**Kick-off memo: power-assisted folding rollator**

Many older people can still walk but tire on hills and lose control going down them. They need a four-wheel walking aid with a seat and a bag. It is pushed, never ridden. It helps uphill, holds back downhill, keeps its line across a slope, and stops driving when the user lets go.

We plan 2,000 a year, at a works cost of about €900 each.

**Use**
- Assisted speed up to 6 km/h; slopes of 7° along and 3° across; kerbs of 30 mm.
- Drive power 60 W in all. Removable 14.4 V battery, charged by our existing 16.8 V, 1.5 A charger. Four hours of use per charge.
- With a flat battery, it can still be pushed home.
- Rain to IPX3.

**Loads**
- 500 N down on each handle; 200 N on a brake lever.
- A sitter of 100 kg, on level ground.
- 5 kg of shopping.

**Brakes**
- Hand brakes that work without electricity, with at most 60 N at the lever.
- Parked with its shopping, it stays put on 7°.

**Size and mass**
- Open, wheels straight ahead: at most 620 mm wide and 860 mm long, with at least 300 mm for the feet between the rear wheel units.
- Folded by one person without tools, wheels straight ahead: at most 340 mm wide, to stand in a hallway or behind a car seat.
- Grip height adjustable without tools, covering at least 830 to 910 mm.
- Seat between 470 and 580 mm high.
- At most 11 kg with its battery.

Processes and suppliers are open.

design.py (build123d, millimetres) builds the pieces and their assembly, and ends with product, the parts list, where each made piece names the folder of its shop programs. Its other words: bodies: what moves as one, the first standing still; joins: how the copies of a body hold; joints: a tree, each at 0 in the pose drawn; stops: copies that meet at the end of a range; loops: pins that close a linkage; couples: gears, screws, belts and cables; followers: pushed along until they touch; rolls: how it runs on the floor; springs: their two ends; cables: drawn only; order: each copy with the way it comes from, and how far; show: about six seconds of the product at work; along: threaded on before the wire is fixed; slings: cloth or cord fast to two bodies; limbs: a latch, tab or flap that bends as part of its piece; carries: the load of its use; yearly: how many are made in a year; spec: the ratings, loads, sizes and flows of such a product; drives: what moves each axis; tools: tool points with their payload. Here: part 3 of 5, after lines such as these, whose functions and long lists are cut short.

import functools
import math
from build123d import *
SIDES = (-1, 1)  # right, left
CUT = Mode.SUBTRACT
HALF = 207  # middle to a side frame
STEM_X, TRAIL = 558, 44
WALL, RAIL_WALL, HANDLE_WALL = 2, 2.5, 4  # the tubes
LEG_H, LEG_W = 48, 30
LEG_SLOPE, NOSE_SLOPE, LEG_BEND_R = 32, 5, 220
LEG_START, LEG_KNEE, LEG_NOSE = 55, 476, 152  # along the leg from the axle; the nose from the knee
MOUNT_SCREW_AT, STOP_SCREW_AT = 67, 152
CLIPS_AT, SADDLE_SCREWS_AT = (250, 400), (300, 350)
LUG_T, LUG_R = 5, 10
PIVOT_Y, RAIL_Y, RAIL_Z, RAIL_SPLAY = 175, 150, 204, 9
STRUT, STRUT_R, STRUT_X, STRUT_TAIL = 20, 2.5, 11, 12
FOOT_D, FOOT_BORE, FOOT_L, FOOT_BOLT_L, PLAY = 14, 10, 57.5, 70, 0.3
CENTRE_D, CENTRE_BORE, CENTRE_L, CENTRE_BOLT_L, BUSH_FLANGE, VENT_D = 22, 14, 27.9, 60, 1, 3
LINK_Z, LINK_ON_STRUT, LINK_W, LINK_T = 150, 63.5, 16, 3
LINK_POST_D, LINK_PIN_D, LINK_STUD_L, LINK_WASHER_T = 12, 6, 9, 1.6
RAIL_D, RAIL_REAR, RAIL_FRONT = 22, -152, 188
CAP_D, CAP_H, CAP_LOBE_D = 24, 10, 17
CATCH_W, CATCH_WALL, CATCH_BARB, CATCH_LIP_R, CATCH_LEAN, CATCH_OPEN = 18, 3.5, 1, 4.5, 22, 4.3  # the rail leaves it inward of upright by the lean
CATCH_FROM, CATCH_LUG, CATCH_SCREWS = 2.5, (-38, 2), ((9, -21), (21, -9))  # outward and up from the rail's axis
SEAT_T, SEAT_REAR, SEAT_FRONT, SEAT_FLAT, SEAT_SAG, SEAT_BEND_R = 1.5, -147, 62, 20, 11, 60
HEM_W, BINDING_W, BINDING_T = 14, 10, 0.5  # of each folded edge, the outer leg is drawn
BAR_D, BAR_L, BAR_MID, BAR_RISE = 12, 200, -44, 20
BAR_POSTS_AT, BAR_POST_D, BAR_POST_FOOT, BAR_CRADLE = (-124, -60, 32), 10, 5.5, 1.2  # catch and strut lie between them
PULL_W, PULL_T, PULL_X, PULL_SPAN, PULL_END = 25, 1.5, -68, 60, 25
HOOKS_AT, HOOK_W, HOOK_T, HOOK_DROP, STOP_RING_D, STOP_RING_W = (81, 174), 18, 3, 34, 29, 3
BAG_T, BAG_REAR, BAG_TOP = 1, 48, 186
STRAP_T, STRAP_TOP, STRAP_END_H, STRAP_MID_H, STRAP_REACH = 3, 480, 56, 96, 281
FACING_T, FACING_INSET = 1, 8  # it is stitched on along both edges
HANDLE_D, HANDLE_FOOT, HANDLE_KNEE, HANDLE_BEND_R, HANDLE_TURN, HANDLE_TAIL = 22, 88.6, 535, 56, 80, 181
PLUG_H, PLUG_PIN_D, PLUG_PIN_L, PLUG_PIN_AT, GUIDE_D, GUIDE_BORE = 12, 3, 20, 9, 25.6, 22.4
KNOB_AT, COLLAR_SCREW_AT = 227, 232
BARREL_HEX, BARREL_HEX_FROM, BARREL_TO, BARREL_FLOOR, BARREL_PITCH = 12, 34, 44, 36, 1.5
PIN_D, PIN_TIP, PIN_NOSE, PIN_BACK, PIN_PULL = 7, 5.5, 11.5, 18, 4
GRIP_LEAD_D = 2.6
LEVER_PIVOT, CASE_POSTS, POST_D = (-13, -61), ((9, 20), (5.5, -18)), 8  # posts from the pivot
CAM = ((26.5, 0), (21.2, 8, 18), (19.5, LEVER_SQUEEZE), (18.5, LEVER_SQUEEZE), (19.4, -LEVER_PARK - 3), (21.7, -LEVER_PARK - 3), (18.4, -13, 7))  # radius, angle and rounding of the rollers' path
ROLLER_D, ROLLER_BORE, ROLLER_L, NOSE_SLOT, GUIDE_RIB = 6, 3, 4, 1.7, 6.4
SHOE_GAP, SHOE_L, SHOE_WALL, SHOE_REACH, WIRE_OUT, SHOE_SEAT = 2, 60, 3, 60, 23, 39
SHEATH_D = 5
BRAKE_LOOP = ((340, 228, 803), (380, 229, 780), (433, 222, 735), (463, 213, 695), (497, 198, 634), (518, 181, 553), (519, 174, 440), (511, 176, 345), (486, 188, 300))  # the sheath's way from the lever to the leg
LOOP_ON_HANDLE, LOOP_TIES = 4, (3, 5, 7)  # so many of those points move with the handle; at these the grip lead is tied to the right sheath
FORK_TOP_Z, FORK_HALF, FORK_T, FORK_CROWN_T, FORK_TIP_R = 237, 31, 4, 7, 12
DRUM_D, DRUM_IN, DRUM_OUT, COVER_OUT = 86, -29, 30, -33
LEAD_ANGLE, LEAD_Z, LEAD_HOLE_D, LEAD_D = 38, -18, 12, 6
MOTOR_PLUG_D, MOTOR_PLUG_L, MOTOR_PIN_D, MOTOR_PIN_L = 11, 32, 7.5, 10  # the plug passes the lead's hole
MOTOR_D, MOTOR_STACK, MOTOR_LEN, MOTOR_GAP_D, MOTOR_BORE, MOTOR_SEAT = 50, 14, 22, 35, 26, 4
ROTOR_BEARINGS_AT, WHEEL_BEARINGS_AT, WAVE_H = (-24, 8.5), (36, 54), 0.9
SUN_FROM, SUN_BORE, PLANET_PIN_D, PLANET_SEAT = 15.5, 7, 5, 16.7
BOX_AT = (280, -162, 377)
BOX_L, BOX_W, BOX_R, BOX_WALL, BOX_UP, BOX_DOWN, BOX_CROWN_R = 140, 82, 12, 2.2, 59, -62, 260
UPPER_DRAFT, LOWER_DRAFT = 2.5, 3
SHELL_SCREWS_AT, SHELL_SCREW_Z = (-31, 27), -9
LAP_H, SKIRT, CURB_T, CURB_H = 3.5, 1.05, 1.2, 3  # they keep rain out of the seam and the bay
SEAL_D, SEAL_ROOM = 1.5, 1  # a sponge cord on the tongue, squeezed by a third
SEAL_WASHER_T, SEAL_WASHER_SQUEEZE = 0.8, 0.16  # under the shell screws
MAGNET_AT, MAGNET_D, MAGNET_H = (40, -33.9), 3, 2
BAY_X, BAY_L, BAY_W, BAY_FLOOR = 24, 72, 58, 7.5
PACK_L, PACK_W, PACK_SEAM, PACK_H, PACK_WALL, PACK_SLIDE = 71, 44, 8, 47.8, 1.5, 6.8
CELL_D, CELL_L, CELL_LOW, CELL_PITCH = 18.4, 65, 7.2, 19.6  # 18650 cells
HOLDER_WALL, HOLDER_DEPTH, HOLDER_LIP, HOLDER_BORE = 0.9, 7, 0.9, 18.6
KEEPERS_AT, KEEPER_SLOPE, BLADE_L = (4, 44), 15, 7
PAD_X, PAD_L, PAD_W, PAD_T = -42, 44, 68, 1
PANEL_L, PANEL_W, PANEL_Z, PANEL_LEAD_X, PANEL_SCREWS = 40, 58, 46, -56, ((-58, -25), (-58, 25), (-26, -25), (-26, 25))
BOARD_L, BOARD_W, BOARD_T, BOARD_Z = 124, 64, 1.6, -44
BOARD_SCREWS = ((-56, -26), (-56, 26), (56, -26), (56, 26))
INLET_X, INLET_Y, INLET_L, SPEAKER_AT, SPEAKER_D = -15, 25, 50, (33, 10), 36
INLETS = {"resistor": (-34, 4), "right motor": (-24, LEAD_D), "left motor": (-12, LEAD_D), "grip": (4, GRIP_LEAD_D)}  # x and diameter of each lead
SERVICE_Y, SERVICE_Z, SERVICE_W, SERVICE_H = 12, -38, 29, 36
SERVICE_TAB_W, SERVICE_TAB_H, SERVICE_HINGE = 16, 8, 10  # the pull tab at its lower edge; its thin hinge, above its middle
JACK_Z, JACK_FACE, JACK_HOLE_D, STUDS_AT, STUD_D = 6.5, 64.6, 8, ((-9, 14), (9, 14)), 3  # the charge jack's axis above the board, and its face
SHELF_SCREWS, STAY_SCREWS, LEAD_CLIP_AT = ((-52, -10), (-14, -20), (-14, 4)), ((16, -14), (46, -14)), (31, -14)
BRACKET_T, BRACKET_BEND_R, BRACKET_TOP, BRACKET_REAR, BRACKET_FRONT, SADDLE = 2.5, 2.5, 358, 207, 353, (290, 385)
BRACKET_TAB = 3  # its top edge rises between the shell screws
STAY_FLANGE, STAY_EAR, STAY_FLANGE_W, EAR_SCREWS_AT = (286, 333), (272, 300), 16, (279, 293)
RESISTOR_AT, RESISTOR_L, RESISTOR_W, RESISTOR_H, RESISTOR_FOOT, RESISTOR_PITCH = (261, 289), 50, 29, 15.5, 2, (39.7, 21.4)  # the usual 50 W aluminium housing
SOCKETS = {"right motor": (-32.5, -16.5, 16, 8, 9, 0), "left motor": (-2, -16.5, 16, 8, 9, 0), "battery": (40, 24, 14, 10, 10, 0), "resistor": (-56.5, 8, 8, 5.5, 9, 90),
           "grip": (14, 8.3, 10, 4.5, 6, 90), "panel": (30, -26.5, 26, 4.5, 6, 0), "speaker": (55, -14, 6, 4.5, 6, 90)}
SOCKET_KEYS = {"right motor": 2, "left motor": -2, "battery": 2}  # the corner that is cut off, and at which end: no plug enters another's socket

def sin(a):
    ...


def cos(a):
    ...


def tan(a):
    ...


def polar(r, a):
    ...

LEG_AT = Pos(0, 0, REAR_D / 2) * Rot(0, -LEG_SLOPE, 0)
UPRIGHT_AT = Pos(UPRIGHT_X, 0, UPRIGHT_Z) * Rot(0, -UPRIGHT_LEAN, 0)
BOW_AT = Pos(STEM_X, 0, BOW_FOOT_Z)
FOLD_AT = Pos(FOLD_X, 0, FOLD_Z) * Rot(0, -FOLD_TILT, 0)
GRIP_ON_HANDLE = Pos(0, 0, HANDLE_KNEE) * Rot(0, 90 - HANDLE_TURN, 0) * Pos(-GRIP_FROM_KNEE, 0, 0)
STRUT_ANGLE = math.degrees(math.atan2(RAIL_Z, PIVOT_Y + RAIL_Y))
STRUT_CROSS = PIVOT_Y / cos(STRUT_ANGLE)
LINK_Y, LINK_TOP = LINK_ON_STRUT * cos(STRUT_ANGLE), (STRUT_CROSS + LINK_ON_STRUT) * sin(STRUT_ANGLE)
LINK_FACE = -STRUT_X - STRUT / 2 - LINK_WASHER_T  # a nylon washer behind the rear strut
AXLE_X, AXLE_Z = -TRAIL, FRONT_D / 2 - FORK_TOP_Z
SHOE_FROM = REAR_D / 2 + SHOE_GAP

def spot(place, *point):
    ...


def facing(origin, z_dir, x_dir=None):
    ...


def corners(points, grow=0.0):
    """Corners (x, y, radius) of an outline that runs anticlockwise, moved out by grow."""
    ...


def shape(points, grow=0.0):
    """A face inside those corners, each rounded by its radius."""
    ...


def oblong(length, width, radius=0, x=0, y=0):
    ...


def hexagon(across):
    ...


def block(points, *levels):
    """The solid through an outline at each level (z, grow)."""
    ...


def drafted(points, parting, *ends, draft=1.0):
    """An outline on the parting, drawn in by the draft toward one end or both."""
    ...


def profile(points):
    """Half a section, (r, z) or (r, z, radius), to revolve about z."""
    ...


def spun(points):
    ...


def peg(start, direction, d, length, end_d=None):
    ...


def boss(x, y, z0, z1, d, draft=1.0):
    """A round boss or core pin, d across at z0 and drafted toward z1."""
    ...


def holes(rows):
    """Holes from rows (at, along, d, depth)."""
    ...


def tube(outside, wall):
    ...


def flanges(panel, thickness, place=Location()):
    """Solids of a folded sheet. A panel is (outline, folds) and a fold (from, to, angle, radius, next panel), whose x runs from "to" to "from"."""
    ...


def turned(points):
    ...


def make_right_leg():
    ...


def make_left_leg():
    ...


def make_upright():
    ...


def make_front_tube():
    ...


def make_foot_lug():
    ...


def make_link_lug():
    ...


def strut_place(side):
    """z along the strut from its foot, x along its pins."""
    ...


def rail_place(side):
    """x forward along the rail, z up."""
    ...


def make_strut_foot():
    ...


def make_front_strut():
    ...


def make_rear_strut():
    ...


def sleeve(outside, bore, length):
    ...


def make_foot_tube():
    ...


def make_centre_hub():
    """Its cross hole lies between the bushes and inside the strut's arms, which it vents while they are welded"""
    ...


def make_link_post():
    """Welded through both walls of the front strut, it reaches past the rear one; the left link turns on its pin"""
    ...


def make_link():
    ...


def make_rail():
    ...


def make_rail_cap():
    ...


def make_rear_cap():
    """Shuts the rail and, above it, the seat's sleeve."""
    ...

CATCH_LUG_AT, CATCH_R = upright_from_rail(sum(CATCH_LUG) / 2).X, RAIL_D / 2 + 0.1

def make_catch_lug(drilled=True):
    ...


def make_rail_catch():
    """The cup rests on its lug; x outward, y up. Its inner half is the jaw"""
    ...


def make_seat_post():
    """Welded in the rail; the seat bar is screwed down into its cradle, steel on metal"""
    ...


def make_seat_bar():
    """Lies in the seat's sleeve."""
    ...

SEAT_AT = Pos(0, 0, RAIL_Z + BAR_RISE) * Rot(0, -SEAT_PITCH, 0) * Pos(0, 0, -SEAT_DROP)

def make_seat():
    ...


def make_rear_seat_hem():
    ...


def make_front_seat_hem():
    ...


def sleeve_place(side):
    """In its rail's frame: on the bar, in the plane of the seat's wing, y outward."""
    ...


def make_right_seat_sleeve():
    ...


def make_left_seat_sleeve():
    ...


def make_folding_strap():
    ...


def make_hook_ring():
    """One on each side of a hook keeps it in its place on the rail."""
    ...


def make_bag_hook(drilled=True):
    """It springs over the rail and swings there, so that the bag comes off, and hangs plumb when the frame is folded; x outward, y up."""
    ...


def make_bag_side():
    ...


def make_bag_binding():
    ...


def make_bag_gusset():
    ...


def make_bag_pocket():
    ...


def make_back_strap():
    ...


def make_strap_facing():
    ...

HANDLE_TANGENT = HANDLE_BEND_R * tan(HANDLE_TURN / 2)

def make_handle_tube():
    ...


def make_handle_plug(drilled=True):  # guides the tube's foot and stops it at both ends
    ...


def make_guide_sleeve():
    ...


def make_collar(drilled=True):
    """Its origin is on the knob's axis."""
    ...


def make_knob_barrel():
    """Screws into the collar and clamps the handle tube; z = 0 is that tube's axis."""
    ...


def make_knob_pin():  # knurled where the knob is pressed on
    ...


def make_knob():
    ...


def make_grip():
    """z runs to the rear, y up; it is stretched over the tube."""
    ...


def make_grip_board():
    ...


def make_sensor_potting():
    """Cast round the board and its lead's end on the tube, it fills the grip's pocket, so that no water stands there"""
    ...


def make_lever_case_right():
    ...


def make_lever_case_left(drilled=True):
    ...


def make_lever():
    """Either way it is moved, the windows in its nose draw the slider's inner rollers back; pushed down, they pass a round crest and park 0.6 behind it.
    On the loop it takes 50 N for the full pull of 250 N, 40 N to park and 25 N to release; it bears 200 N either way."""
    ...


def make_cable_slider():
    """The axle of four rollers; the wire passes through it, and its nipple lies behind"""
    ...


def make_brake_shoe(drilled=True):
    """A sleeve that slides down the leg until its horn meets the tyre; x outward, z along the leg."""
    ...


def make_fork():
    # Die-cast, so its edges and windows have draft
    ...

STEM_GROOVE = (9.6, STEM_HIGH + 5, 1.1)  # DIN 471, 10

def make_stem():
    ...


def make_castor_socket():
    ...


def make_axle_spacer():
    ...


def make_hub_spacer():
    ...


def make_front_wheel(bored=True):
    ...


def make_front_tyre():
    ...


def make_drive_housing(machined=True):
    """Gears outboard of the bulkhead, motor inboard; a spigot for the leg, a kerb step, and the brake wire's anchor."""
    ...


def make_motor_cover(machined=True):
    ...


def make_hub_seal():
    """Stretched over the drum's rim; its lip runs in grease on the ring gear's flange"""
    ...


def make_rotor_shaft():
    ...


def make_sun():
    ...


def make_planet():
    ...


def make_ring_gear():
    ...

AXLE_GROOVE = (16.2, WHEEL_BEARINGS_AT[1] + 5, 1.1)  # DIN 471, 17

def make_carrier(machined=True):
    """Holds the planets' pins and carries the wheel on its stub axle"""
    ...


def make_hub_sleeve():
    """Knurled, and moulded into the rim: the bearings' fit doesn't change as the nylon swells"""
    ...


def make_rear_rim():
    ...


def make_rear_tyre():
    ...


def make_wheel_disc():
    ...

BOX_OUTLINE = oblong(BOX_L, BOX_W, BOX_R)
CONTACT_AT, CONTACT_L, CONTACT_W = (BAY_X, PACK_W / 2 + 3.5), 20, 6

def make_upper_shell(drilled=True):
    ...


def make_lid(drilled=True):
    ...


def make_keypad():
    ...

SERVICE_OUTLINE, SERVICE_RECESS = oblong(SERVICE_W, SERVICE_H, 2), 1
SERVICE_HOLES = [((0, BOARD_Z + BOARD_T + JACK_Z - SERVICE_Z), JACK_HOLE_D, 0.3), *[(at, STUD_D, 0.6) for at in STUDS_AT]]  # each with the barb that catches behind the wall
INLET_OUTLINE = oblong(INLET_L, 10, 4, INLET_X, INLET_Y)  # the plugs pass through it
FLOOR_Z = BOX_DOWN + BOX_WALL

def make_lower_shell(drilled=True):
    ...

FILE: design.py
def make_service_cover():
    """A flap that hangs on two studs. Its tab pulls the bung out of the jack's hole, and it folds up about a thin hinge."""
    under, inside = -SERVICE_RECESS, -BOX_WALL - 0.05
    with BuildPart() as piece:
        add(drafted(SERVICE_OUTLINE, under, 0.2))
        add(drafted(oblong(SERVICE_TAB_W, 2, 0.8, 0, 1.5 - SERVICE_H / 2), 0, SERVICE_TAB_H))
        add(drafted(oblong(2 * SERVICE_W, 2, 0, 0, SERVICE_HINGE), under, under + 0.5, draft=30), mode=CUT)
        for at, d, barb in SERVICE_HOLES:
            r = d / 2
            add(spun([(0, under), (0, inside - 1), (r - 0.3, inside - 1), (r + barb, inside - 0.3), (r + barb, inside), (r + 0.03, inside), (r + 0.13, under)]).moved(Pos(*at, 0)))
        add(boss(*SERVICE_HOLES[0][0], inside - 1, under, JACK_HOLE_D - 2.6, 3), mode=CUT)
    return piece.part


def make_lead_grommet():
    """Slit, so that the leads go in from the side with their plugs on"""
    low, high = BOX_DOWN - 1.4, FLOOR_Z + 1.4
    with BuildPart() as piece:
        add([block(INLET_OUTLINE, (low, 1.6), (BOX_DOWN, 1.7)), block(INLET_OUTLINE, (BOX_DOWN, 0), (FLOOR_Z, 0)), block(INLET_OUTLINE, (FLOOR_Z, 0.8), (FLOOR_Z + 0.5, 0.8), (high, -0.1))])
        add([boss(x, INLET_Y, low, high, d, 0) for x, d in INLETS.values()], mode=CUT)
        add([block(oblong(0.8, 8, 0, x, INLET_Y + 4), (low, 0), (high, 0)) for x, _ in INLETS.values()], mode=CUT)
    return piece.part


BOARD_NOTCH = (INLET_X - INLET_L / 2 - 2, INLET_X + INLET_L / 2, INLET_Y - 7)
BOARD_OUTLINE = oblong(BOARD_L, BOARD_W, 4)
BOARD_OUTLINE[3:3] = [(BOARD_NOTCH[1], BOARD_W / 2, 1), (BOARD_NOTCH[1], BOARD_NOTCH[2], 2), (BOARD_NOTCH[0], BOARD_NOTCH[2], 2), (BOARD_NOTCH[0], BOARD_W / 2, 1)]
PANEL_OUTLINE = oblong(PANEL_L, PANEL_W, 4, PAD_X)


def board(outline, screws, d):
    with BuildPart() as piece:
        extrude(shape(outline), BOARD_T)
        add([boss(*at, 0, BOARD_T, d, 0) for at in screws], mode=CUT)
    return piece.part


def make_main_board():
    return board(BOARD_OUTLINE, BOARD_SCREWS, 3.2)


def make_panel_board():
    return board(PANEL_OUTLINE, PANEL_SCREWS, 2.4)


PACK_OUTLINE = oblong(PACK_L, PACK_W, 2)
CELLS_AT = [(s * CELL_PITCH / 2, CELL_LOW + CELL_D / 2 + k * CELL_PITCH) for s, k in ((-1, 0), (-1, 1), (1, 1), (1, 0))]  # y, z, in series


HOLDER_W, HOLDER_Z = CELL_PITCH + HOLDER_BORE + 2 * HOLDER_WALL, CELL_LOW + (CELL_D + CELL_PITCH) / 2
INSULATOR_D, INSULATOR_BORE, INSULATOR_T = 18, 7.5, 1


def make_cell_holder():
    """One at each end keeps the cans apart; its lips stop them, and leave room for strips and sense wires. z = 0 is the cells' end"""
    cells = [(i * CELL_PITCH / 2, j * CELL_PITCH / 2) for i in SIDES for j in SIDES]
    with BuildPart() as piece:
        add(drafted(oblong(HOLDER_W, HOLDER_W, HOLDER_BORE / 2 + HOLDER_WALL), 0, -HOLDER_LIP, HOLDER_DEPTH, draft=0.55))
        add(drafted(oblong(CELL_PITCH + 9, 2 * HOLDER_W), 0, -2 * HOLDER_LIP, draft=-1), mode=CUT)
        add([boss(*at, 0, HOLDER_DEPTH, HOLDER_BORE, -0.55) for at in cells], mode=CUT)
        add([boss(0, 0, 0, HOLDER_DEPTH, 7, -0.55), *(boss(*polar(HOLDER_W / 2 - 2.7, a), 0, HOLDER_DEPTH, 3, -0.55) for a in range(0, 360, 90))], mode=CUT)
    return piece.part


def make_cell_insulator():  # between a can's rim and the strip on its plus pole
    return sleeve(INSULATOR_D, INSULATOR_BORE, INSULATOR_T)


def pack_window():
    return drafted(oblong(CONTACT_L - 2, 6, 0, 0, PACK_W / 2), PACK_SEAM + 1.5, PACK_WALL + 1, draft=2)


def make_battery_tray():
    with BuildPart() as piece:
        add(drafted(PACK_OUTLINE, PACK_SEAM, 0, draft=0.6))
        add([drafted(corners(PACK_OUTLINE, -PACK_WALL), PACK_SEAM, PACK_WALL, draft=0.6), pack_window()], mode=CUT)
        add([drafted(oblong(HOLDER_DEPTH, 1.2, 0, s * (CELL_L - HOLDER_DEPTH) / 2, y), PACK_WALL, HOLDER_Z - HOLDER_W / 2) for s in SIDES for y in (-3, 3)])  # they carry the cell holders
        for x, y, _ in corners(PACK_OUTLINE, -PACK_WALL - 1.3):  # posts that locate the case
            add(block(oblong(2.6, 2.6, 0.5, x, y), (PACK_WALL, 0.15), (PACK_SEAM, 0), (PACK_SEAM + 1.5, -0.15)))
    return piece.part


def make_battery_case():
    with BuildPart() as piece:
        add(drafted(PACK_OUTLINE, PACK_SEAM, PACK_H, draft=0.55))
        fillet(piece.edges().group_by(Axis.Z)[-1], 1.2)
        add(drafted(corners(PACK_OUTLINE, -PACK_WALL), PACK_SEAM, PACK_H - PACK_WALL, draft=0.55), mode=CUT)
    return piece.part


STRIP_W, STRIP_T, STRIP_LINK_L, STRIP_TAB_L = 6, 0.3, CELL_PITCH + 6, 14
SEPARATOR_OUTLINE, SEPARATOR_T = oblong(46, PACK_W - 2 * PACK_WALL - 1, 2), 0.5


def weld_strip(length):
    with BuildPart() as piece:
        extrude(shape(oblong(length, STRIP_W, 1)), STRIP_T)
    return piece.part


def make_cell_link():
    return weld_strip(STRIP_LINK_L)


def make_cell_tab():
    return weld_strip(STRIP_TAB_L)


def make_separator():  # keeps the protection board off the cells
    with BuildPart() as piece:
        extrude(shape(SEPARATOR_OUTLINE), SEPARATOR_T)
    return piece.part

def bracket_panels():
    """The guard plate seen from inboard, x to the rear and y up, with its flanges."""
    def on_leg(along):
        at = spot(LEG_AT, along, 0, LEG_H / 2 + BRACKET_T + BRACKET_BEND_R)
        return -at.X, at.Z

    def above_leg(x):
        return -x, on_leg(0)[1] + (x + on_leg(0)[0]) * tan(LEG_SLOPE)

    r, bend = BRACKET_BEND_R, BRACKET_BEND_R + BRACKET_T
    rear, front, low, shelf_z = BRACKET_REAR + bend, BRACKET_FRONT - bend, 246, BOX_AT[2] + BOX_DOWN - bend
    tall, saddle = BRACKET_TOP - low, SADDLE[1] - SADDLE[0]
    near, far = 17, 57  # the shelf, from the plate
    shelf = ([(0, 0), (far - near, 0), (far - near, 66, 4), (0, 66, 4)], [])
    step = BRACKET_TOP - shelf_z
    back = ([(tall, 10, 3), (step + 14, far, 3), (step, far), (step, near), (step + bend, near, 4.4), (step + bend, 8, 4.4), (0, 8, 2), (0, 0), (tall, 0)], [((step, far), (step, near), 90, r, shelf)])
    cheek = ([(0, 0), (saddle, 0), (saddle, 38, 4), (0, 38, 4)], [])
    seat = (oblong(saddle, LEG_W / 2 - 2 * r, 0, saddle / 2, LEG_W / 4 - r), [((saddle, LEG_W / 2 - 2 * r), (0, LEG_W / 2 - 2 * r), -90, r, cheek)])
    lip = ([(0, 0), (28, 0), (28, 8, 2), (0, 8, 2)], [])
    tab = [[(-BOX_AT[0] - x, BRACKET_TOP), (-BOX_AT[0] - x + end * BRACKET_TAB, BRACKET_TOP + BRACKET_TAB, 2)][::-end] for x, end in zip(SHELL_SCREWS_AT, SIDES)]
    outline = [above_leg(front), above_leg(rear), (-rear, BRACKET_TOP), *tab[0], *tab[1], (-front, BRACKET_TOP)]
    return outline, [(on_leg(SADDLE[1]), on_leg(SADDLE[0]), 90, r, seat), ((-rear, low), (-rear, BRACKET_TOP), 90, r, back), ((-front, BRACKET_TOP), (-front, BRACKET_TOP - 28), 90, r, lip)]


BRACKET_PLANE = facing((0, -BRACKET_T, 0), (0, 1, 0), (-1, 0, 0))
BRACKET_HOLES = [(tuple(spot(LEG_AT, x, LEG_W / 2 + BRACKET_T, 0)), (0, -1, 0), 4.6, 3) for x in SADDLE_SCREWS_AT]
BRACKET_HOLES += [((BOX_AT[0] + x, BOX_AT[1] + HALF + y, BOX_AT[2] + BOX_DOWN), (0, 0, -1), 4, 3) for x, y in SHELF_SCREWS]
STAY_FACE = LEG_W / 2 + 2 * BRACKET_T
EAR_HOLES = [((BRACKET_REAR, STAY_FACE + 11, z), (1, 0, 0), 4.5, 3) for z in EAR_SCREWS_AT]
BRACKET_HOLES += EAR_HOLES


def make_box_bracket():
    with BuildPart() as piece:
        add(flanges(bracket_panels(), BRACKET_T, BRACKET_PLANE))
        add(holes(BRACKET_HOLES), mode=CUT)
    return piece.part


STAY_PLANE = facing((0, STAY_FACE - BRACKET_T, 0), (0, 1, 0), (-1, 0, 0))
RESISTOR_SCREWS = [(s * RESISTOR_PITCH[0] / 2, s * RESISTOR_PITCH[1] / 2) for s in SIDES]
STAY_HOLES = [(tuple(spot(LEG_AT, x, STAY_FACE, 0)), (0, -1, 0), 5, 3) for x in SADDLE_SCREWS_AT]
STAY_HOLES += [((RESISTOR_AT[0] + x, STAY_FACE, RESISTOR_AT[1] + z), (0, -1, 0), 3.4, 3) for x, z in RESISTOR_SCREWS]
STAY_HOLES += [((x + BRACKET_T, y, z), *rest) for (x, y, z), *rest in EAR_HOLES]
STAY_HOLES += [((BOX_AT[0] + x, BOX_AT[1] + HALF + y, BOX_AT[2] + BOX_DOWN), (0, 0, -1), 4, 3) for x, y in (*STAY_SCREWS, LEAD_CLIP_AT)]


def stay_panels():
    """Seen from inboard, x to the rear and y up: a flange under the box, and an ear on the bracket's rear flange."""
    def flange(length):
        return [(0, 0), (length, 0), (length, STAY_FLANGE_W, 4), (0, STAY_FLANGE_W, 4)], []

    r, (start, front), (foot, head) = BRACKET_BEND_R, STAY_FLANGE, STAY_EAR
    top, rear = BOX_AT[2] + BOX_DOWN - r - BRACKET_T, BRACKET_REAR + 2 * BRACKET_T + r
    low, high = (spot(LEG_AT, along, 0, -12) for along in SADDLE)
    outline = [(-front, high.Z, 6), (-low.X, low.Z, 6), (-rear - 7, foot, 6), (-rear, foot), (-rear, head), (-rear - 7, head, 6), (-rear - 17, top - 5, 6), (-start, top - 5, 4), (-start, top), (-front, top)]
    return outline, [((-start, top), (-front, top), 90, r, flange(front - start)), ((-rear, foot), (-rear, head), 90, r, flange(head - foot))]


def make_box_stay():
    """On the saddle's screws, it carries the front of the box, closes the bracket to a frame, and is the brake resistor's heat sink"""
    with BuildPart() as piece:
        add(flanges(stay_panels(), BRACKET_T, STAY_PLANE))
        add(holes(STAY_HOLES), mode=CUT)
    return piece.part


# ---------------------------------------------------------------- bought parts

HEADS = {"ISO7380": {3: (5.7, 1.65, 2), 4: (7.6, 2.2, 2.5), 5: (9.5, 2.75, 3), 6: (10.5, 3.3, 4), 8: (14, 4.4, 5)}, "ISO4762": {4: (7, 4, 3), 5: (8.5, 5, 4)}}  # across, high, key
NUTS = {3: (5.5, 2.4), 4: (7, 3.2), 5: (8, 4.7), 6: (10, 5.2), 8: (13, 6.8), 10: (16, 8.4)}  # across flats, high


@functools.cache
def screw(kind, d, length):
    across, high, key = HEADS[kind][d]
    head = [(across / 2, high - 0.4), (across / 2 - 0.4, high)] if kind == "ISO4762" else [(across / 2, 0.15 * high), (0.4 * across, high, 0.8 * high)]
    with BuildPart() as piece:
        revolve(profile([(0, -length), (d / 2 - 0.5, -length), (d / 2, 0.5 - length), (d / 2, 0), (across / 2, 0), *head, (0, high)]), Axis.Z)
        extrude(Pos(0, 0, 0.42 * high) * shape(hexagon(key)), high, mode=CUT)
    return piece.part


SHOULDER_SCREWS = {8: (6, 11, 4.6, 2.6, 13, 5.5, 4), 12: (10, 16, 7.9, 3, 18, 8, 6)}  # ISO 7379: thread and its length, neck and its length, head across and high, key


def shoulder_screw(d, length):
    """z = 0 is the end of the shoulder."""
    m, reach, neck, neck_l, across, high, key = SHOULDER_SCREWS[d]
    top = length + high
    with BuildPart() as piece:
        revolve(profile([(0, -reach), (m / 2 - 0.6, -reach), (m / 2, 0.6 - reach), (m / 2, -neck_l), (neck / 2, -neck_l), (neck / 2, 0), (d / 2, 0), (d / 2, length), (across / 2, length), (across / 2, top - 0.5), (across / 2 - 0.5, top), (0, top)]), Axis.Z)
        extrude(Pos(0, 0, top - 0.6 * high) * shape(hexagon(key)), high, mode=CUT)
    return piece.part


@functools.cache
def tapping_screw(d, length):
    with BuildPart() as piece:
        revolve(profile([(0, -length), (0.1 * d, -length), (d / 2, 0.8 * d - length), (d / 2, 0), (0.95 * d, 0), (0.95 * d, 0.83 * d, 0.42 * d), (0, 0.83 * d)]), Axis.Z)
        extrude([Pos(0, 0, 0.4 * d) * shape(oblong(*size)) for size in ((d, d / 4), (d / 4, d))], d, mode=CUT)
    return piece.part


@functools.cache
def nut(kind, d):
    across, high = NUTS[d]
    high = {"ISO4035": d / 2, "DIN1587": 0.8 * d}.get(kind, high)
    with BuildPart() as piece:
        extrude(shape(hexagon(across)), high)
        if kind == "ISO10511":
            add(peg((0, 0, high), (0, 0, 1), 0.94 * across, {3: 1.6, 4: 1.8}.get(d, 0.3 * d), 0.8 * across))
        if kind == "DIN1587":
            add(spun([(0, high), (0.47 * across, high), (0.47 * across, 2 * d, 0.46 * across), (0, 2 * d)]))
        add(boss(0, 0, 0, 1.2 * d if kind == "DIN1587" else 2 * d, d, 0), mode=CUT)
    return piece.part


BEARINGS = {688: (8, 16, 5), 608: (8, 22, 7), 6800: (10, 19, 5), 6901: (12, 24, 6), 6803: (17, 26, 5)}


@functools.cache
def bearing(number):
    bore, outside, width = BEARINGS[number]
    split_at = bore + 0.32 * (outside - bore)
    return sleeve(split_at, bore, width), sleeve(outside, split_at + 0.4, width)


def dowel(d, length):
    return turned([(0, 0), (0.4 * d, 0), (d / 2, 0.1 * d), (d / 2, length - 0.1 * d), (0.4 * d, length), (0, length)])


def circlip(seat, thickness, lug_h, gap):
    inner = seat / 2
    with BuildPart() as piece:
        with BuildSketch():
            Circle(inner + 0.55 * lug_h)
            with Locations((0, -inner - lug_h / 4)):
                RectangleRounded(gap + 1.8 * lug_h, 1.3 * lug_h, 0.3 * lug_h)
            Circle(inner, mode=CUT)
            Rectangle(gap, 3 * inner, align=(Align.CENTER, Align.MAX), mode=CUT)
        extrude(amount=thickness)
    return piece.part


def grommet(hole, bore, panel):
    flange = hole / 2 + 1.5
    return turned([(bore / 2, -panel - 1.8), (flange, -panel - 1.8, 0.7), (flange, -panel), (hole / 2, -panel), (hole / 2, 0), (flange, 0), (flange, 1.8, 0.7), (bore / 2, 1.8)])


def bush(bore, length, flange):
    r, end = bore / 2, BUSH_FLANGE - length
    return turned([(r, end), (r + 0.55, end), (r + 1, end + 0.8), (r + 1, 0), (flange / 2, 0), (flange / 2, BUSH_FLANGE), (r, BUSH_FLANGE)])


SINTERED_BUSH_BORE, SINTERED_BUSH_OD, SINTERED_BUSH_L, SINTERED_BUSH_CH = ROLLER_BORE, ROLLER_D, ROLLER_L, 0.2


def make_sintered_bush_bush():
    with BuildPart() as bush:
        Cylinder(SINTERED_BUSH_OD / 2, SINTERED_BUSH_L, align=(Align.CENTER, Align.CENTER, Align.MIN))
        Cylinder(SINTERED_BUSH_BORE / 2, 3 * SINTERED_BUSH_L, mode=Mode.SUBTRACT)
        chamfer(bush.edges().filter_by(GeomType.CIRCLE), SINTERED_BUSH_CH)
    return bush.part


def make_wave_washer():
    rise = (WAVE_H - 0.2) / 2
    edges = [Edge.make_spline([(*polar(d / 2, a), rise + rise * cos(3 * a)) for a in range(0, 360, 10)], periodic=True) for d in (12.8, 15.6)]
    with BuildPart() as piece:
        extrude(Face.make_surface_from_curves(*edges), 0.2, dir=(0, 0, 1))
    return piece.part


def o_ring(bore, cord):
    with BuildPart() as piece:
        Torus((bore + cord) / 2, cord / 2)
    return piece.part


def motor_coupling(male):
    """Half of the plug in a motor's lead; z = 0 is where they meet, and a flat keys them."""
    r = MOTOR_PLUG_D / 2
    nose = boss(0, 0, 0, MOTOR_PIN_L * (-1 if male else 1), MOTOR_PIN_D + 0.04 * male, 0).split(Plane.YZ.offset(3), keep=Keep.BOTTOM)
    with BuildPart() as piece:
        revolve(profile([(0, 0), (r, 0, 0.5), (r, MOTOR_PLUG_L - 8), (LEAD_D / 2 + 0.8, MOTOR_PLUG_L), (0, MOTOR_PLUG_L)]), Axis.Z)
        add(nose, mode=Mode.ADD if male else CUT)
    return piece.part


def make_strut_plug():
    with BuildPart() as piece:
        add(drafted(oblong(STRUT, STRUT, STRUT_R), 0, -1.5))
        extrude(shape(oblong(STRUT - 2 * WALL, STRUT - 2 * WALL, 1)), 4.5)
        extrude(shape(oblong(STRUT - 2 * WALL - 3, STRUT - 2 * WALL - 3, 1)), 4.5, mode=CUT)
    return piece.part


def make_hook_rivet():
    grip = HOOK_T + BAG_T
    return turned([(0, -grip - 2.4), (3.5, -grip - 2.4, 2.3), (3.5, -grip), (2, -grip), (2, 0), (3.5, 0), (3.5, 2.4, 2.3), (0, 2.4)])


ADJUSTER_THREAD, ADJUSTER_HEAD = 15, 11


def make_adjuster():
    with BuildPart() as piece:
        extrude(shape(hexagon(8)), 4)
        revolve(profile([(0, -ADJUSTER_THREAD), (3, -ADJUSTER_THREAD), (3, 0), (3.8, 0), (3.8, ADJUSTER_HEAD, 0.5), (0, ADJUSTER_HEAD)]), Axis.Z)
        add([boss(0, 0, -ADJUSTER_THREAD, 4, 2.4, 0), boss(0, 0, 4, ADJUSTER_HEAD, 5.2, 0)], mode=CUT)
    return piece.part


CLIP_DROP, CLIP_T = 4.5, 2


def clip_aside(d):
    return 8 + d / 2


def p_clip(d):
    """z = 0 lies on the leg; the lead runs along x."""
    aside = clip_aside(d)
    with BuildPart() as piece:
        extrude(shape([(-5, -5, 3), (5, -5, 3), (5, aside), (-5, aside)]), -CLIP_T)
        add(peg((-5, aside, -CLIP_DROP), (1, 0, 0), d + 2.8, 10))
        add([peg((-5, aside, -CLIP_DROP), (1, 0, 0), d, 10), boss(0, 0, 0, -CLIP_T, 4.4, 0)], mode=CUT)
    return piece.part


def make_cable_tie():
    """Round the handle tube and the grip lead behind it."""
    r = HANDLE_D / 2
    loop = [(r, -r, r - 0.01), (r, r, r - 0.01), (6.4 - r, r, r - 0.01), (-15.6, 0, 1.6), (6.4 - r, -r, r - 0.01)]
    with BuildPart() as piece:
        extrude(shape(loop, 1), 1.25, both=True)
        extrude(shape(oblong(4.5, 4.5, 0.8, -12, 8)), 2.3, both=True)
        extrude(shape(loop), 3, both=True, mode=CUT)
    return piece.part


def make_sheath_tie():
    """Round the brake sheath, on z, and the grip lead beside it."""
    loop = [(-SHEATH_D / 2, -3.6, SHEATH_D / 2), (8, 0, GRIP_LEAD_D / 2), (-SHEATH_D / 2, 3.6, SHEATH_D / 2)]
    with BuildPart() as piece:
        extrude(shape(loop, 1), 1.25, both=True)
        extrude(shape(oblong(4.5, 4.5, 0.8, 0, SHEATH_D / 2 + 2.4)), 2.3, both=True)
        extrude(shape(loop), 3, both=True, mode=CUT)
    return piece.part


def make_brake_resistor():
    """It stands on z = 0, and its lead leaves toward +x."""
    body = RESISTOR_PITCH[1] - 6.4
    with BuildPart() as piece:
        extrude(Plane.YZ * shape([(-body / 2, 0), (body / 2, 0), (body / 2, RESISTOR_H, 3), (-body / 2, RESISTOR_H, 3)]), RESISTOR_L / 2, both=True)
        with Locations([(0, y, RESISTOR_H) for y in (-3, 0, 3)]):
            Box(RESISTOR_L, 1.4, 3, mode=CUT)
        for x, y in RESISTOR_SCREWS:
            extrude(shape(oblong(RESISTOR_L - RESISTOR_PITCH[0], RESISTOR_W / 2, 0, -x, math.copysign(RESISTOR_W / 4, y))), RESISTOR_FOOT)
            add(boss(-x, y, 0, RESISTOR_FOOT, 3.2, 0), mode=CUT)
    return piece.part


def make_stator():
    with BuildPart() as piece:
        extrude(tube(MOTOR_D, (MOTOR_D - MOTOR_GAP_D) / 2), MOTOR_STACK)
        with PolarLocations(MOTOR_GAP_D / 2, 18):
            Box(2.4, 1.2, 2 * MOTOR_STACK, mode=CUT)
    return piece.part


WINDING_H, WINDING_R = (MOTOR_LEN - MOTOR_STACK) / 2, 21.1


def make_windings():
    with BuildPart() as piece:
        for face, end in ((0, -WINDING_H), (MOTOR_STACK, MOTOR_STACK + WINDING_H)):
            revolve(profile([(WINDING_R - 2.3, face), (WINDING_R + 2.3, face), (WINDING_R + 2.3, end, 1.2), (WINDING_R - 2.3, end, 1.2)]), Axis.Z)
            with Locations((0, 0, end)), PolarLocations(WINDING_R, 18):
                Box(7, 0.8, 1.5 * WINDING_H, mode=CUT)
    return piece.part


def make_rotor():
    with BuildPart() as piece:
        extrude(Pos(0, 0, -2) * tube(MOTOR_GAP_D - 1.2, (MOTOR_GAP_D - 1.2 - MOTOR_BORE) / 2), MOTOR_STACK + 4)
        with PolarLocations(MOTOR_GAP_D / 2 - 0.6, 20):
            Box(4.3, 0.5, 3 * MOTOR_STACK, mode=CUT)
    return piece.part


def make_hall_board():
    top = MOTOR_STACK + WINDING_H
    with BuildPart() as piece:
        extrude(Pos(0, 0, top) * tube(2 * WINDING_R + 4, 5.2), 1.2)
        add(block(oblong(MOTOR_D, MOTOR_D, 0, -MOTOR_D / 2 - 2), (0, 0), (MOTOR_LEN, 0)), mode=CUT)
        add([Solid.make_box(0.8, 2.8, WINDING_H + 0.6, Plane((MOTOR_GAP_D / 2 + 0.3, -1.4, MOTOR_STACK + 0.2))).rotate(Axis.Z, a) for a in (-12, 0, 12)])
        with Locations([(WINDING_R, k * 1.4, top + 1.8) for k in range(-2, 3)]):
            Box(1.2, 1.2, 1.4)
    return piece.part


def make_shell_seal():
    inset = SKIRT + SEAL_D / 2 + LAP_H * tan(UPPER_DRAFT) - 0.15
    path = shape(BOX_OUTLINE, -inset).outer_wire()
    with BuildPart() as piece:
        sweep(Face(Wire.make_circle(SEAL_D / 2, Plane(path @ 0, z_dir=path % 0))), path)
    return piece.part


def make_speaker():
    with BuildPart() as piece:
        revolve(profile([(0, 1.2), (6, 2.2), (SPEAKER_D / 2 - 2.4, 0.6), (SPEAKER_D / 2 - 2.4, 0), (SPEAKER_D / 2, 0), (SPEAKER_D / 2, 1.2), (15.3, 1.2), (14.5, 3.5), (8, 3.5), (8, 5.5), (0, 5.5)]), Axis.Z)
        with Locations((11, 0, 3.8)):
            Box(4, 6, 0.6)
    return piece.part


def socket(name):
    _, _, length, width, height, _ = SOCKETS[name]
    with BuildPart() as piece:
        extrude(shape(oblong(length, width)), height)
        extrude(Pos(0, 0, 2) * shape(plug_outline(name)), height, mode=CUT)
    return piece.part


def plug_outline(name):
    (x0, y0, _), _, (x1, y1, _), _ = oblong(SOCKETS[name][2] - 1.4, SOCKETS[name][3] - 1.4)
    key = SOCKET_KEYS.get(name, 1)
    return [(x0, y0), (x1, y0), *([(x1, y1 - key), (x1 - key, y1), (x0, y1)] if key > 0 else [(x1, y1), (x0 - key, y1), (x0, y1 + key)])]


def plug(name):
    _, _, length, width, height, _ = SOCKETS[name]
    with BuildPart() as piece:
        extrude(Pos(0, 0, 2) * shape(plug_outline(name), 0.02), height - 2)
        extrude(Pos(0, 0, height) * shape(oblong(length, width, 0.5)), 3)
    return piece.part


BLADES_AT, BLADE_Z = (-6, -2, 2, 6), PACK_WALL + 3.6


def make_battery_contact():
    with BuildPart() as piece:
        extrude(Pos(0, 0, -BOX_WALL) * shape(oblong(CONTACT_L, CONTACT_W)), BOX_WALL + 8)
        extrude(shape(oblong(CONTACT_L + 8, CONTACT_W)), 2)
        with Locations([(x, -(CONTACT_W + BLADE_L) / 2, BLADE_Z) for x in BLADES_AT]):
            Box(0.8, BLADE_L, 2.4)
    return piece.part


def make_protection_board():
    with BuildPart() as piece:
        extrude(shape(oblong(44, PACK_W - 2 * PACK_WALL - 1, 1)), 1.2)
        extrude(Pos(0, 0, 1.2) * shape(oblong(CONTACT_L - 3, 9, 0, 0, PACK_W / 2 - 4.5)), 4)
        with Locations([(x, y, 1.9) for x in (-10, -3, 4, 11) for y in (-11, -2)]):
            Box(5, 4, 1.4)
        with Locations([(x, PACK_W / 2, BLADE_Z - PACK_WALL) for x in BLADES_AT]):
            Box(0.8, 2 * BLADE_L, 2.6, mode=CUT)
    return piece.part


def make_cell():
    r = CELL_D / 2
    return turned([(0, 0), (r - 0.4, 0), (r, 0.5), (r, CELL_L - 1.7), (r - 0.4, CELL_L - 1.2), (3.3, CELL_L - 1.2), (3.3, CELL_L), (0, CELL_L)])


def make_reflector():
    return turned([(0, 0), (4.8, 0), (4.8, 1.6, 0.8), (0, 1.6)])


def make_strut_tie():
    """Round a strut and the motor lead behind it."""
    half = STRUT / 2
    loop = [(half, -half, STRUT_R), (half, half, STRUT_R), (-half, half, STRUT_R), (-half - 7.6, 0, 3.2), (-half, -half, STRUT_R)]
    with BuildPart() as piece:
        extrude(shape(loop, 1), 1.25, both=True)
        extrude(shape(oblong(4.5, 4.5, 0.8, half + 2.3)), 2.3, both=True)
        extrude(shape(loop), 3, both=True, mode=CUT)
    return piece.part


def make_blind_grommet():
    r = LEAD_HOLE_D / 2
    return turned([(0, -4.8), (r - 0.3, -4.8), (r + 0.7, -3.4), (r, -3), (r, 0), (r + 1.5, 0), (r + 1.5, 1.8, 0.7), (0, 1.8)])


# ---------------------------------------------------------------- where everything sits

OVER = Rot(180, 0, 0)
BOX = Pos(*BOX_AT)
PACK = BOX * Pos(BAY_X, 0, BAY_FLOOR)
BOARD, PANEL = BOX * Pos(0, 0, BOARD_Z), BOX * Pos(0, 0, PANEL_Z)
RESISTOR = facing((RESISTOR_AT[0], STAY_FACE - HALF, RESISTOR_AT[1]), (0, 1, 0), (-1, 0, 0))
LEAD_CLIP = BOX * Pos(*LEAD_CLIP_AT, BOX_DOWN - BRACKET_T)
LUG_X, CENTRE_END = FOOT_L / 2 + BUSH_FLANGE + PLAY + LUG_T / 2, CENTRE_L + 2 * BUSH_FLANGE
CROSS_Z, STRAP_FACE = STRUT_CROSS * sin(STRUT_ANGLE), HANDLE_D / 2 + STRAP_T + FACING_T
TIES_AT, STRUT_TIES_AT = (20, 58), (55, 125)  # degrees round the handle's bend; up a strut
ADJUSTER_OUT, SHOE_ADJUSTER_OUT = 9.5, 5


# Springs: outside, wire, fitted length
KNOB_SPRING, SHOE_SPRING = (6.8, 0.6, BARREL_FLOOR - PIN_BACK), (6.5, 0.8, SHOE_FROM + SHOE_SEAT - LEG_START)  # through the wire, the shoe's spring also brings the lever back


def coil(outside, wire, length):
    return sleeve(outside, outside - 2 * wire, length)


def make_knob_spring():
    return coil(*KNOB_SPRING)


def make_shoe_spring():
    return coil(*SHOE_SPRING)


def side_at(s):
    return Pos(0, s * HALF, 0)


def leg_at(s):
    return side_at(s) * LEG_AT


def handle_at(s):
    return side_at(s) * UPRIGHT_AT


def knob_at(s):
    return handle_at(s) * facing((0, 0, KNOB_AT), (-1, 0, 0), (0, 0, 1))


def grip_at(s):
    return handle_at(s) * GRIP_ON_HANDLE


def case_at(s):
    return grip_at(s) * Rot(90, 0, 0)


def outlet_at(s, x):
    """On the wire's line through the lever housing, z forward."""
    return case_at(s) * facing((x, LEVER_PIVOT[1], 0), (1, 0, 0), (0, 0, 1))


def slider_at(s):
    return case_at(s) * Pos(LEVER_PIVOT[0] + CAM[0][0], LEVER_PIVOT[1], 0)


def shoe_at(s):
    return leg_at(s) * facing((SHOE_FROM, 0, 0), (1, 0, 0), (0, s, 0))


def drive_at(s):
    return leg_at(s) * facing((0, 0, 0), (0, s, 0), (1, 0, 0))


def motor_at(s):
    return drive_at(s) * Pos(0, 0, MOTOR_SEAT) * Rot(0, 0, s * LEAD_ANGLE) * OVER


def lead_hole_at(s, under):
    angle = under * s * LEAD_ANGLE
    return drive_at(s) * facing((*polar(DRUM_D / 2 - 0.3, angle), LEAD_Z), (*polar(1, angle), 0), (0, 0, 1))


def castor_at(s):
    return Pos(STEM_X, s * HALF, FORK_TOP_Z)


def axle_at(s):
    return castor_at(s) * facing((AXLE_X, 0, AXLE_Z), (0, -s, 0), (1, 0, 0))


def pin_at(x, y, z, toward=1):
    """On a pin of the brace, z along it."""
    return FOLD_AT * facing((x, y, z), (toward, 0, 0), (0, 1, 0))


def link_at(s):
    return FOLD_AT * facing((LINK_FACE - LINK_T, s * PIVOT_Y, LINK_Z), (1, 0, 0), (0, s * (LINK_Y - PIVOT_Y), LINK_TOP - LINK_Z))


def rail_end(s, x):
    return FOLD_AT * rail_place(s) * facing((x, 0, 0), (x, 0, 0), (0, 1, 0))


def catch_lug_at(s, behind=0):
    return FOLD_AT * rail_place(s) * facing((CATCH_LUG_AT - behind, 0, 0), (s, 0, 0), (0, s, 0))


def catch_at(s):
    return catch_lug_at(s, (LUG_T + CATCH_WALL) / 2)


def sleeve_at(s):
    return FOLD_AT * rail_place(s) * sleeve_place(s)


def bag_side_at(s):
    return FOLD_AT * rail_place(s) * Pos(0, -s * (HOOK_T + BAG_T) / 2, -RAIL_Z) * Rot(90, 0, 0)


def clip_at(s, x):
    return leg_at(s) * Pos(x, 0, -LEG_H / 2) * Rot(0, 0, 90 + 90 * s)


def sheath_clip_at(s, x):
    """On the lead clip's screw, turned outward; the sheath slides in it."""
    return clip_at(s, x) * Pos(0, 0, -CLIP_T) * Rot(0, 0, 180)


def loop_at(k):
    """On the right sheath, z along it and x inward."""
    before, here, after = (Vector(x, -y, z) for x, y, z in BRAKE_LOOP[k - 1:k + 2])
    heading = ((after - here).normalized() + (here - before).normalized()).normalized()
    return facing(here, heading, Vector(0, 1, 0) - heading * heading.Y)


def coupling_at(s):
    """Where the two halves of a motor's plug meet, z up the leg; the rear clip holds the upper half."""
    return leg_at(s) * facing((CLIPS_AT[0] - MOTOR_PLUG_L / 2, -s * clip_aside(MOTOR_PLUG_D), -LEG_H / 2 - CLIP_DROP), (1, 0, 0), (0, 0, 1))


def socket_at(name):
    x, y, _, _, _, turn = SOCKETS[name]
    return BOARD * Pos(x, y, BOARD_T) * Rot(0, 0, turn)


def cell_at(k):
    """They lie head to tail."""
    toward = (-1) ** k
    return PACK * facing((-toward * CELL_L / 2, *CELLS_AT[k]), (toward, 0, 0), (0, 1, 0))


def strip_at(end, first, second):
    first, second = Vector(0, *first), Vector(0, *second)
    return PACK * facing((first + second) / 2 + Vector(end * CELL_L / 2, 0, 0), (end, 0, 0), second - first)


def tie_at(angle):
    return handle_at(-1) * Pos(-HANDLE_BEND_R, 0, HANDLE_KNEE - HANDLE_TANGENT) * Rot(0, -angle, 0) * Pos(HANDLE_BEND_R, 0, 0)


def strut_tie_at(s, z):
    return FOLD_AT * strut_place(s) * Pos(0, 0, z)


def on_hole(row):
    return facing(row[0], -Vector(row[1]))


if __name__ == "__main__":
    right_leg, left_leg, upright, front_tube = make_right_leg(), make_left_leg(), make_upright(), make_front_tube()
    foot_lug, link_lug, foot_tube, link, link_post = make_foot_lug(), make_link_lug(), make_foot_tube(), make_link(), make_link_post()
    catch_lug, rail_catch, rear_cap, seat_post = make_catch_lug(), make_rail_catch(), make_rear_cap(), make_seat_post()
    strut_foot, centre_hub, foot_bush, centre_bush = make_strut_foot(), make_centre_hub(), bush(8, 5.5, 15), bush(12, 9, 20)
    front_strut, rear_strut, rail, rail_cap, seat_bar = make_front_strut(), make_rear_strut(), make_rail(), make_rail_cap(), make_seat_bar()
    seat, folding_strap, back_strap = make_seat(), make_folding_strap(), make_back_strap()
    rear_seat_hem, front_seat_hem, bag_binding = make_rear_seat_hem(), make_front_seat_hem(), make_bag_binding()
    right_seat_sleeve, left_seat_sleeve, strap_facing = make_right_seat_sleeve(), make_left_seat_sleeve(), make_strap_facing()
    hook_ring, bag_hook, bag_side, bag_gusset, bag_pocket = make_hook_ring(), make_bag_hook(), make_bag_side(), make_bag_gusset(), make_bag_pocket()
    handle_tube, handle_plug, guide_sleeve, collar = make_handle_tube(), make_handle_plug(), make_guide_sleeve(), make_collar()
    knob_barrel, knob_pin, knob, grip, grip_board = make_knob_barrel(), make_knob_pin(), make_knob(), make_grip(), make_grip_board()
    lever_case_right, lever_case_left, lever, brake_shoe = make_lever_case_right(), make_lever_case_left(), make_lever(), make_brake_shoe()
    fork, stem, castor_socket, front_wheel, front_tyre = make_fork(), make_stem(), make_castor_socket(), make_front_wheel(), make_front_tyre()
    axle_spacer, hub_spacer = make_axle_spacer(), make_hub_spacer()
    drive_housing, motor_cover, rotor_shaft, carrier = make_drive_housing(), make_motor_cover(), make_rotor_shaft(), make_carrier()
    sun, planet, ring_gear = make_sun(), make_planet(), make_ring_gear()
    hub_sleeve, hub_seal, wave_washer, cover_ring = make_hub_sleeve(), make_hub_seal(), make_wave_washer(), o_ring(79.5, 1)
    rear_rim, rear_tyre, wheel_disc = make_rear_rim(), make_rear_tyre(), make_wheel_disc()
    box_bracket, lower_shell, upper_shell, lid, keypad = make_box_bracket(), make_lower_shell(), make_upper_shell(), make_lid(), make_keypad()
    box_stay, brake_resistor, lead_clip, sheath_tie, sensor_potting = make_box_stay(), make_brake_resistor(), p_clip(GRIP_LEAD_D), make_sheath_tie(), make_sensor_potting()
    service_cover, main_board, panel_board = make_service_cover(), make_main_board(), make_panel_board()
    battery_tray, battery_case, shell_seal = make_battery_tray(), make_battery_case(), make_shell_seal()
    stator, windings, rotor, hall_board = make_stator(), make_windings(), make_rotor(), make_hall_board()
    strut_plug, hook_rivet, reflector = make_strut_plug(), make_hook_rivet(), make_reflector()
    adjuster, cable_tie, blind_grommet = make_adjuster(), make_cable_tie(), make_blind_grommet()

    cable_clip, plug_clip, motor_plug, motor_socket = p_clip(LEAD_D), p_clip(MOTOR_PLUG_D), motor_coupling(True), motor_coupling(False)
    speaker, battery_contact, protection_board, cell = make_speaker(), make_battery_contact(), make_protection_board(), make_cell()
    knob_spring, shoe_spring, brake_roller = make_knob_spring(), make_shoe_spring(), make_sintered_bush_bush()
    nylon_washer, sealing_washer = sleeve(12, 6.4, LINK_WASHER_T), sleeve(6, 2.9, SEAL_WASHER_T)
    washer_5, washer_6, washer_10 = sleeve(10, 5.3, 1), sleeve(12, 6.4, 1.6), sleeve(20, 10.5, 2)
    cable_slider, strut_tie, anchor_nipple = make_cable_slider(), make_strut_tie(), sleeve(6, 1.5, 5)
    planet_pin, hinge_pin, plug_pin = dowel(PLANET_PIN_D, 18), dowel(2, 8), sleeve(PLUG_PIN_D, PLUG_PIN_D - 1.2, PLUG_PIN_L)
    magnet, lever_nipple = dowel(MAGNET_D, MAGNET_H), sleeve(3.2, 1.5, 3.5)
    stem_circlip, wheel_circlip = circlip(STEM_GROOVE[0], 1, 3.3, 1.8), circlip(AXLE_GROOVE[0], 1, 3.8, 2.4)
    motor_grommet, lead_grommet = grommet(LEAD_HOLE_D, LEAD_D, 3), make_lead_grommet()
    cell_holder, cell_insulator = make_cell_holder(), make_cell_insulator()
    cell_link, cell_tab, separator, light_pipe = make_cell_link(), make_cell_tab(), make_separator(), dowel(2.5, 8)
    power_socket, grip_socket, panel_socket, speaker_socket = socket("battery"), socket("grip"), socket("panel"), socket("speaker")
    right_drive_socket, left_drive_socket, resistor_socket = socket("right motor"), socket("left motor"), socket("resistor")
    right_drive_plug, left_drive_plug, resistor_plug = plug("right motor"), plug("left motor"), plug("resistor")
    power_plug, grip_plug, panel_plug, speaker_plug = plug("battery"), plug("grip"), plug("panel"), plug("speaker")

    assembly = Compound(children=[
        leg_at(-1) * right_leg,  # Right leg-1
        leg_at(1) * left_leg,  # Left leg-1
        *[handle_at(s) * upright for s in SIDES],  # Upright
        *[side_at(s) * BOW_AT * front_tube for s in SIDES],  # Front tube
        *[FOLD_AT * facing((e * LUG_X, s * PIVOT_Y, 0), (s, 0, 0), (0, s, 0)) * foot_lug for s in SIDES for e in SIDES],  # Foot lug
        *[FOLD_AT * facing((LINK_FACE + LINK_WASHER_T + LUG_T / 2, s * PIVOT_Y, LINK_Z), (s, 0, 0), (0, s, 0)) * link_lug for s in SIDES],  # Link lug
        *[catch_lug_at(s) * catch_lug for s in SIDES],  # Catch lug
        *[leg_at(s) * Pos(STOP_SCREW_AT, 0, LEG_H / 2) * screw("ISO4762", 5, 55) for s in SIDES],  # Stop screw
        *[leg_at(s) * Pos(STOP_SCREW_AT, 0, -LEG_H / 2) * OVER * nut("ISO10511", 5) for s in SIDES],  # Stop nut
        *[clip_at(s, CLIPS_AT[1]) * cable_clip for s in SIDES],  # Cable clip
        *[clip_at(s, CLIPS_AT[0]) * plug_clip for s in SIDES],  # Plug clip
        *[coupling_at(s) * OVER * motor_plug for s in SIDES],  # Motor plug
        *[coupling_at(s) * motor_socket for s in SIDES],  # Motor socket
        *[sheath_clip_at(s, x) * cable_clip for s in SIDES for x in CLIPS_AT],  # Sheath clip
        *[loop_at(k) * sheath_tie for k in LOOP_TIES],  # Sheath tie
        *[clip_at(s, x) * Pos(0, 0, -2 * CLIP_T) * OVER * tapping_screw(4.2, 13) for s in SIDES for x in CLIPS_AT],  # Clip screw

        FOLD_AT * strut_place(1) * front_strut,  # Front strut-1
        FOLD_AT * strut_place(-1) * rear_strut,  # Rear strut-1
        *[FOLD_AT * strut_place(s) * strut_foot for s in SIDES],  # Strut foot
        *[pin_at(s * BUSH_FLANGE, 0, CROSS_Z, s) * Rot(0, 0, STRUT_ANGLE) * centre_hub for s in SIDES],  # Centre hub
        *[FOLD_AT * strut_place(s) * Pos(0, 0, -STRUT_TAIL) * strut_plug for s in SIDES],  # Strut plug
        *[pin_at(-FOOT_L / 2, -s * PIVOT_Y, 0) * foot_tube for s in SIDES],  # Foot tube
        *[pin_at(e * FOOT_L / 2, -s * PIVOT_Y, 0, e) * foot_bush for s in SIDES for e in SIDES],  # Foot bush
        *[pin_at((s * CENTRE_END + e * CENTRE_L) / 2, 0, CROSS_Z, e) * centre_bush for s in SIDES for e in SIDES],  # Centre bush
        *[pin_at(LUG_X + LUG_T / 2 - FOOT_BOLT_L, s * PIVOT_Y, 0) * shoulder_screw(8, FOOT_BOLT_L) for s in SIDES],  # Foot bolt
        *[pin_at(-LUG_X - LUG_T / 2, s * PIVOT_Y, 0, -1) * washer_6 for s in SIDES],  # Foot washer
        *[pin_at(-LUG_X - LUG_T / 2 - 1.6, s * PIVOT_Y, 0, -1) * nut("ISO10511", 6) for s in SIDES],  # Foot nut
        pin_at(CENTRE_END, 0, CROSS_Z, -1) * shoulder_screw(12, CENTRE_BOLT_L),  # Centre bolt-1
        pin_at(CENTRE_END, 0, CROSS_Z) * washer_10,  # Centre washer-1
        pin_at(CENTRE_END + 2, 0, CROSS_Z) * nut("ISO10511", 10),  # Centre nut-1
        *[link_at(s) * link for s in SIDES],  # Link
        *[pin_at(LINK_FACE, s * y, z) * nylon_washer for s in SIDES for y, z in ((PIVOT_Y, LINK_Z), (LINK_Y, LINK_TOP))],  # Link washer
        pin_at(LINK_FACE + LINK_WASHER_T, LINK_Y, LINK_TOP) * link_post,  # Link post-1
        pin_at(LINK_FACE - LINK_T - PLAY, LINK_Y, LINK_TOP, -1) * washer_5,  # Post washer-1
        pin_at(LINK_FACE - LINK_T - PLAY - 1, LINK_Y, LINK_TOP, -1) * nut("ISO10511", 5),  # Post nut-1
        *[pin_at(LINK_FACE - LINK_T - PLAY, s * PIVOT_Y, LINK_Z, -1) * screw("ISO7380", 6, 20) for s in SIDES],  # Lug bolt
        pin_at(LINK_FACE - LINK_T - PLAY, -LINK_Y, LINK_TOP, -1) * screw("ISO7380", 6, 35),  # Short link bolt-1
        *[pin_at(LINK_FACE + LINK_WASHER_T + LUG_T, s * PIVOT_Y, LINK_Z) * nut("ISO10511", 6) for s in SIDES],  # Lug nut
        pin_at(STRUT / 2 - STRUT_X, -LINK_Y, LINK_TOP) * nut("ISO10511", 6),  # Link nut-1
        *[FOLD_AT * rail_place(s) * rail for s in SIDES],  # Rail
        *[rail_end(s, RAIL_FRONT) * rail_cap for s in SIDES],  # Rail cap
        *[rail_end(s, RAIL_REAR) * Rot(0, 0, 180) * rear_cap for s in SIDES],  # Rear cap
        *[rail_end(s, RAIL_REAR) * Pos(0, 0, CAP_H) * reflector for s in SIDES],  # Reflector
        *[catch_at(s) * rail_catch for s in SIDES],  # Rail catch
        *[catch_lug_at(s, LUG_T / 2 + CATCH_WALL) * facing((*at, 0), (0, 0, -s)) * screw("ISO7380", 4, 10) for s in SIDES for at in CATCH_SCREWS],  # Catch screw

        FOLD_AT * SEAT_AT * seat,  # Seat-1
        sleeve_at(-1) * right_seat_sleeve,  # Right seat sleeve-1
        sleeve_at(1) * left_seat_sleeve,  # Left seat sleeve-1
        FOLD_AT * SEAT_AT * Pos(0, 0, SEAT_T) * rear_seat_hem,  # Rear seat hem-1
        FOLD_AT * SEAT_AT * Pos(0, 0, SEAT_T) * front_seat_hem,  # Front seat hem-1
        FOLD_AT * SEAT_AT * Pos(PULL_X, 0, SEAT_T + (PULL_SPAN - SEAT_FLAT) * tan(SEAT_SAG)) * folding_strap,  # Folding strap-1
        *[FOLD_AT * rail_place(s) * Pos(BAR_MID, 0, BAR_RISE) * seat_bar for s in SIDES],  # Seat bar
        *[FOLD_AT * rail_place(s) * Pos(x, 0, 0) * seat_post for s in SIDES for x in BAR_POSTS_AT],  # Seat post
        *[FOLD_AT * rail_place(s) * Pos(x, 0, BAR_POST_FOOT) * OVER * screw("ISO4762", 5, 20) for s in SIDES for x in BAR_POSTS_AT],  # Seat screw
        *[rail_end(s, x) * facing((0, 0, e * (HOOK_W / 2 + PLAY)), (0, 0, e)) * hook_ring for s in SIDES for x in HOOKS_AT for e in SIDES],  # Hook ring
        *[rail_end(s, x) * Rot(0, 90 - 90 * s, 0) * bag_hook for s in SIDES for x in HOOKS_AT],  # Bag hook
        *[FOLD_AT * rail_place(s) * facing((x, s * HOOK_T / 2, -HOOK_DROP), (0, s, 0)) * hook_rivet for s in SIDES for x in HOOKS_AT],  # Hook rivet
        *[bag_side_at(s) * bag_side for s in SIDES],  # Bag side
        *[bag_side_at(s) * Pos(0, 0, -s * (BAG_T + BINDING_T) / 2) * bag_binding for s in SIDES],  # Bag binding
        FOLD_AT * bag_gusset,  # Bag gusset-1
        FOLD_AT * bag_pocket,  # Bag pocket-1
        UPRIGHT_AT * back_strap,  # Back strap-1
        UPRIGHT_AT * strap_facing,  # Strap facing-1
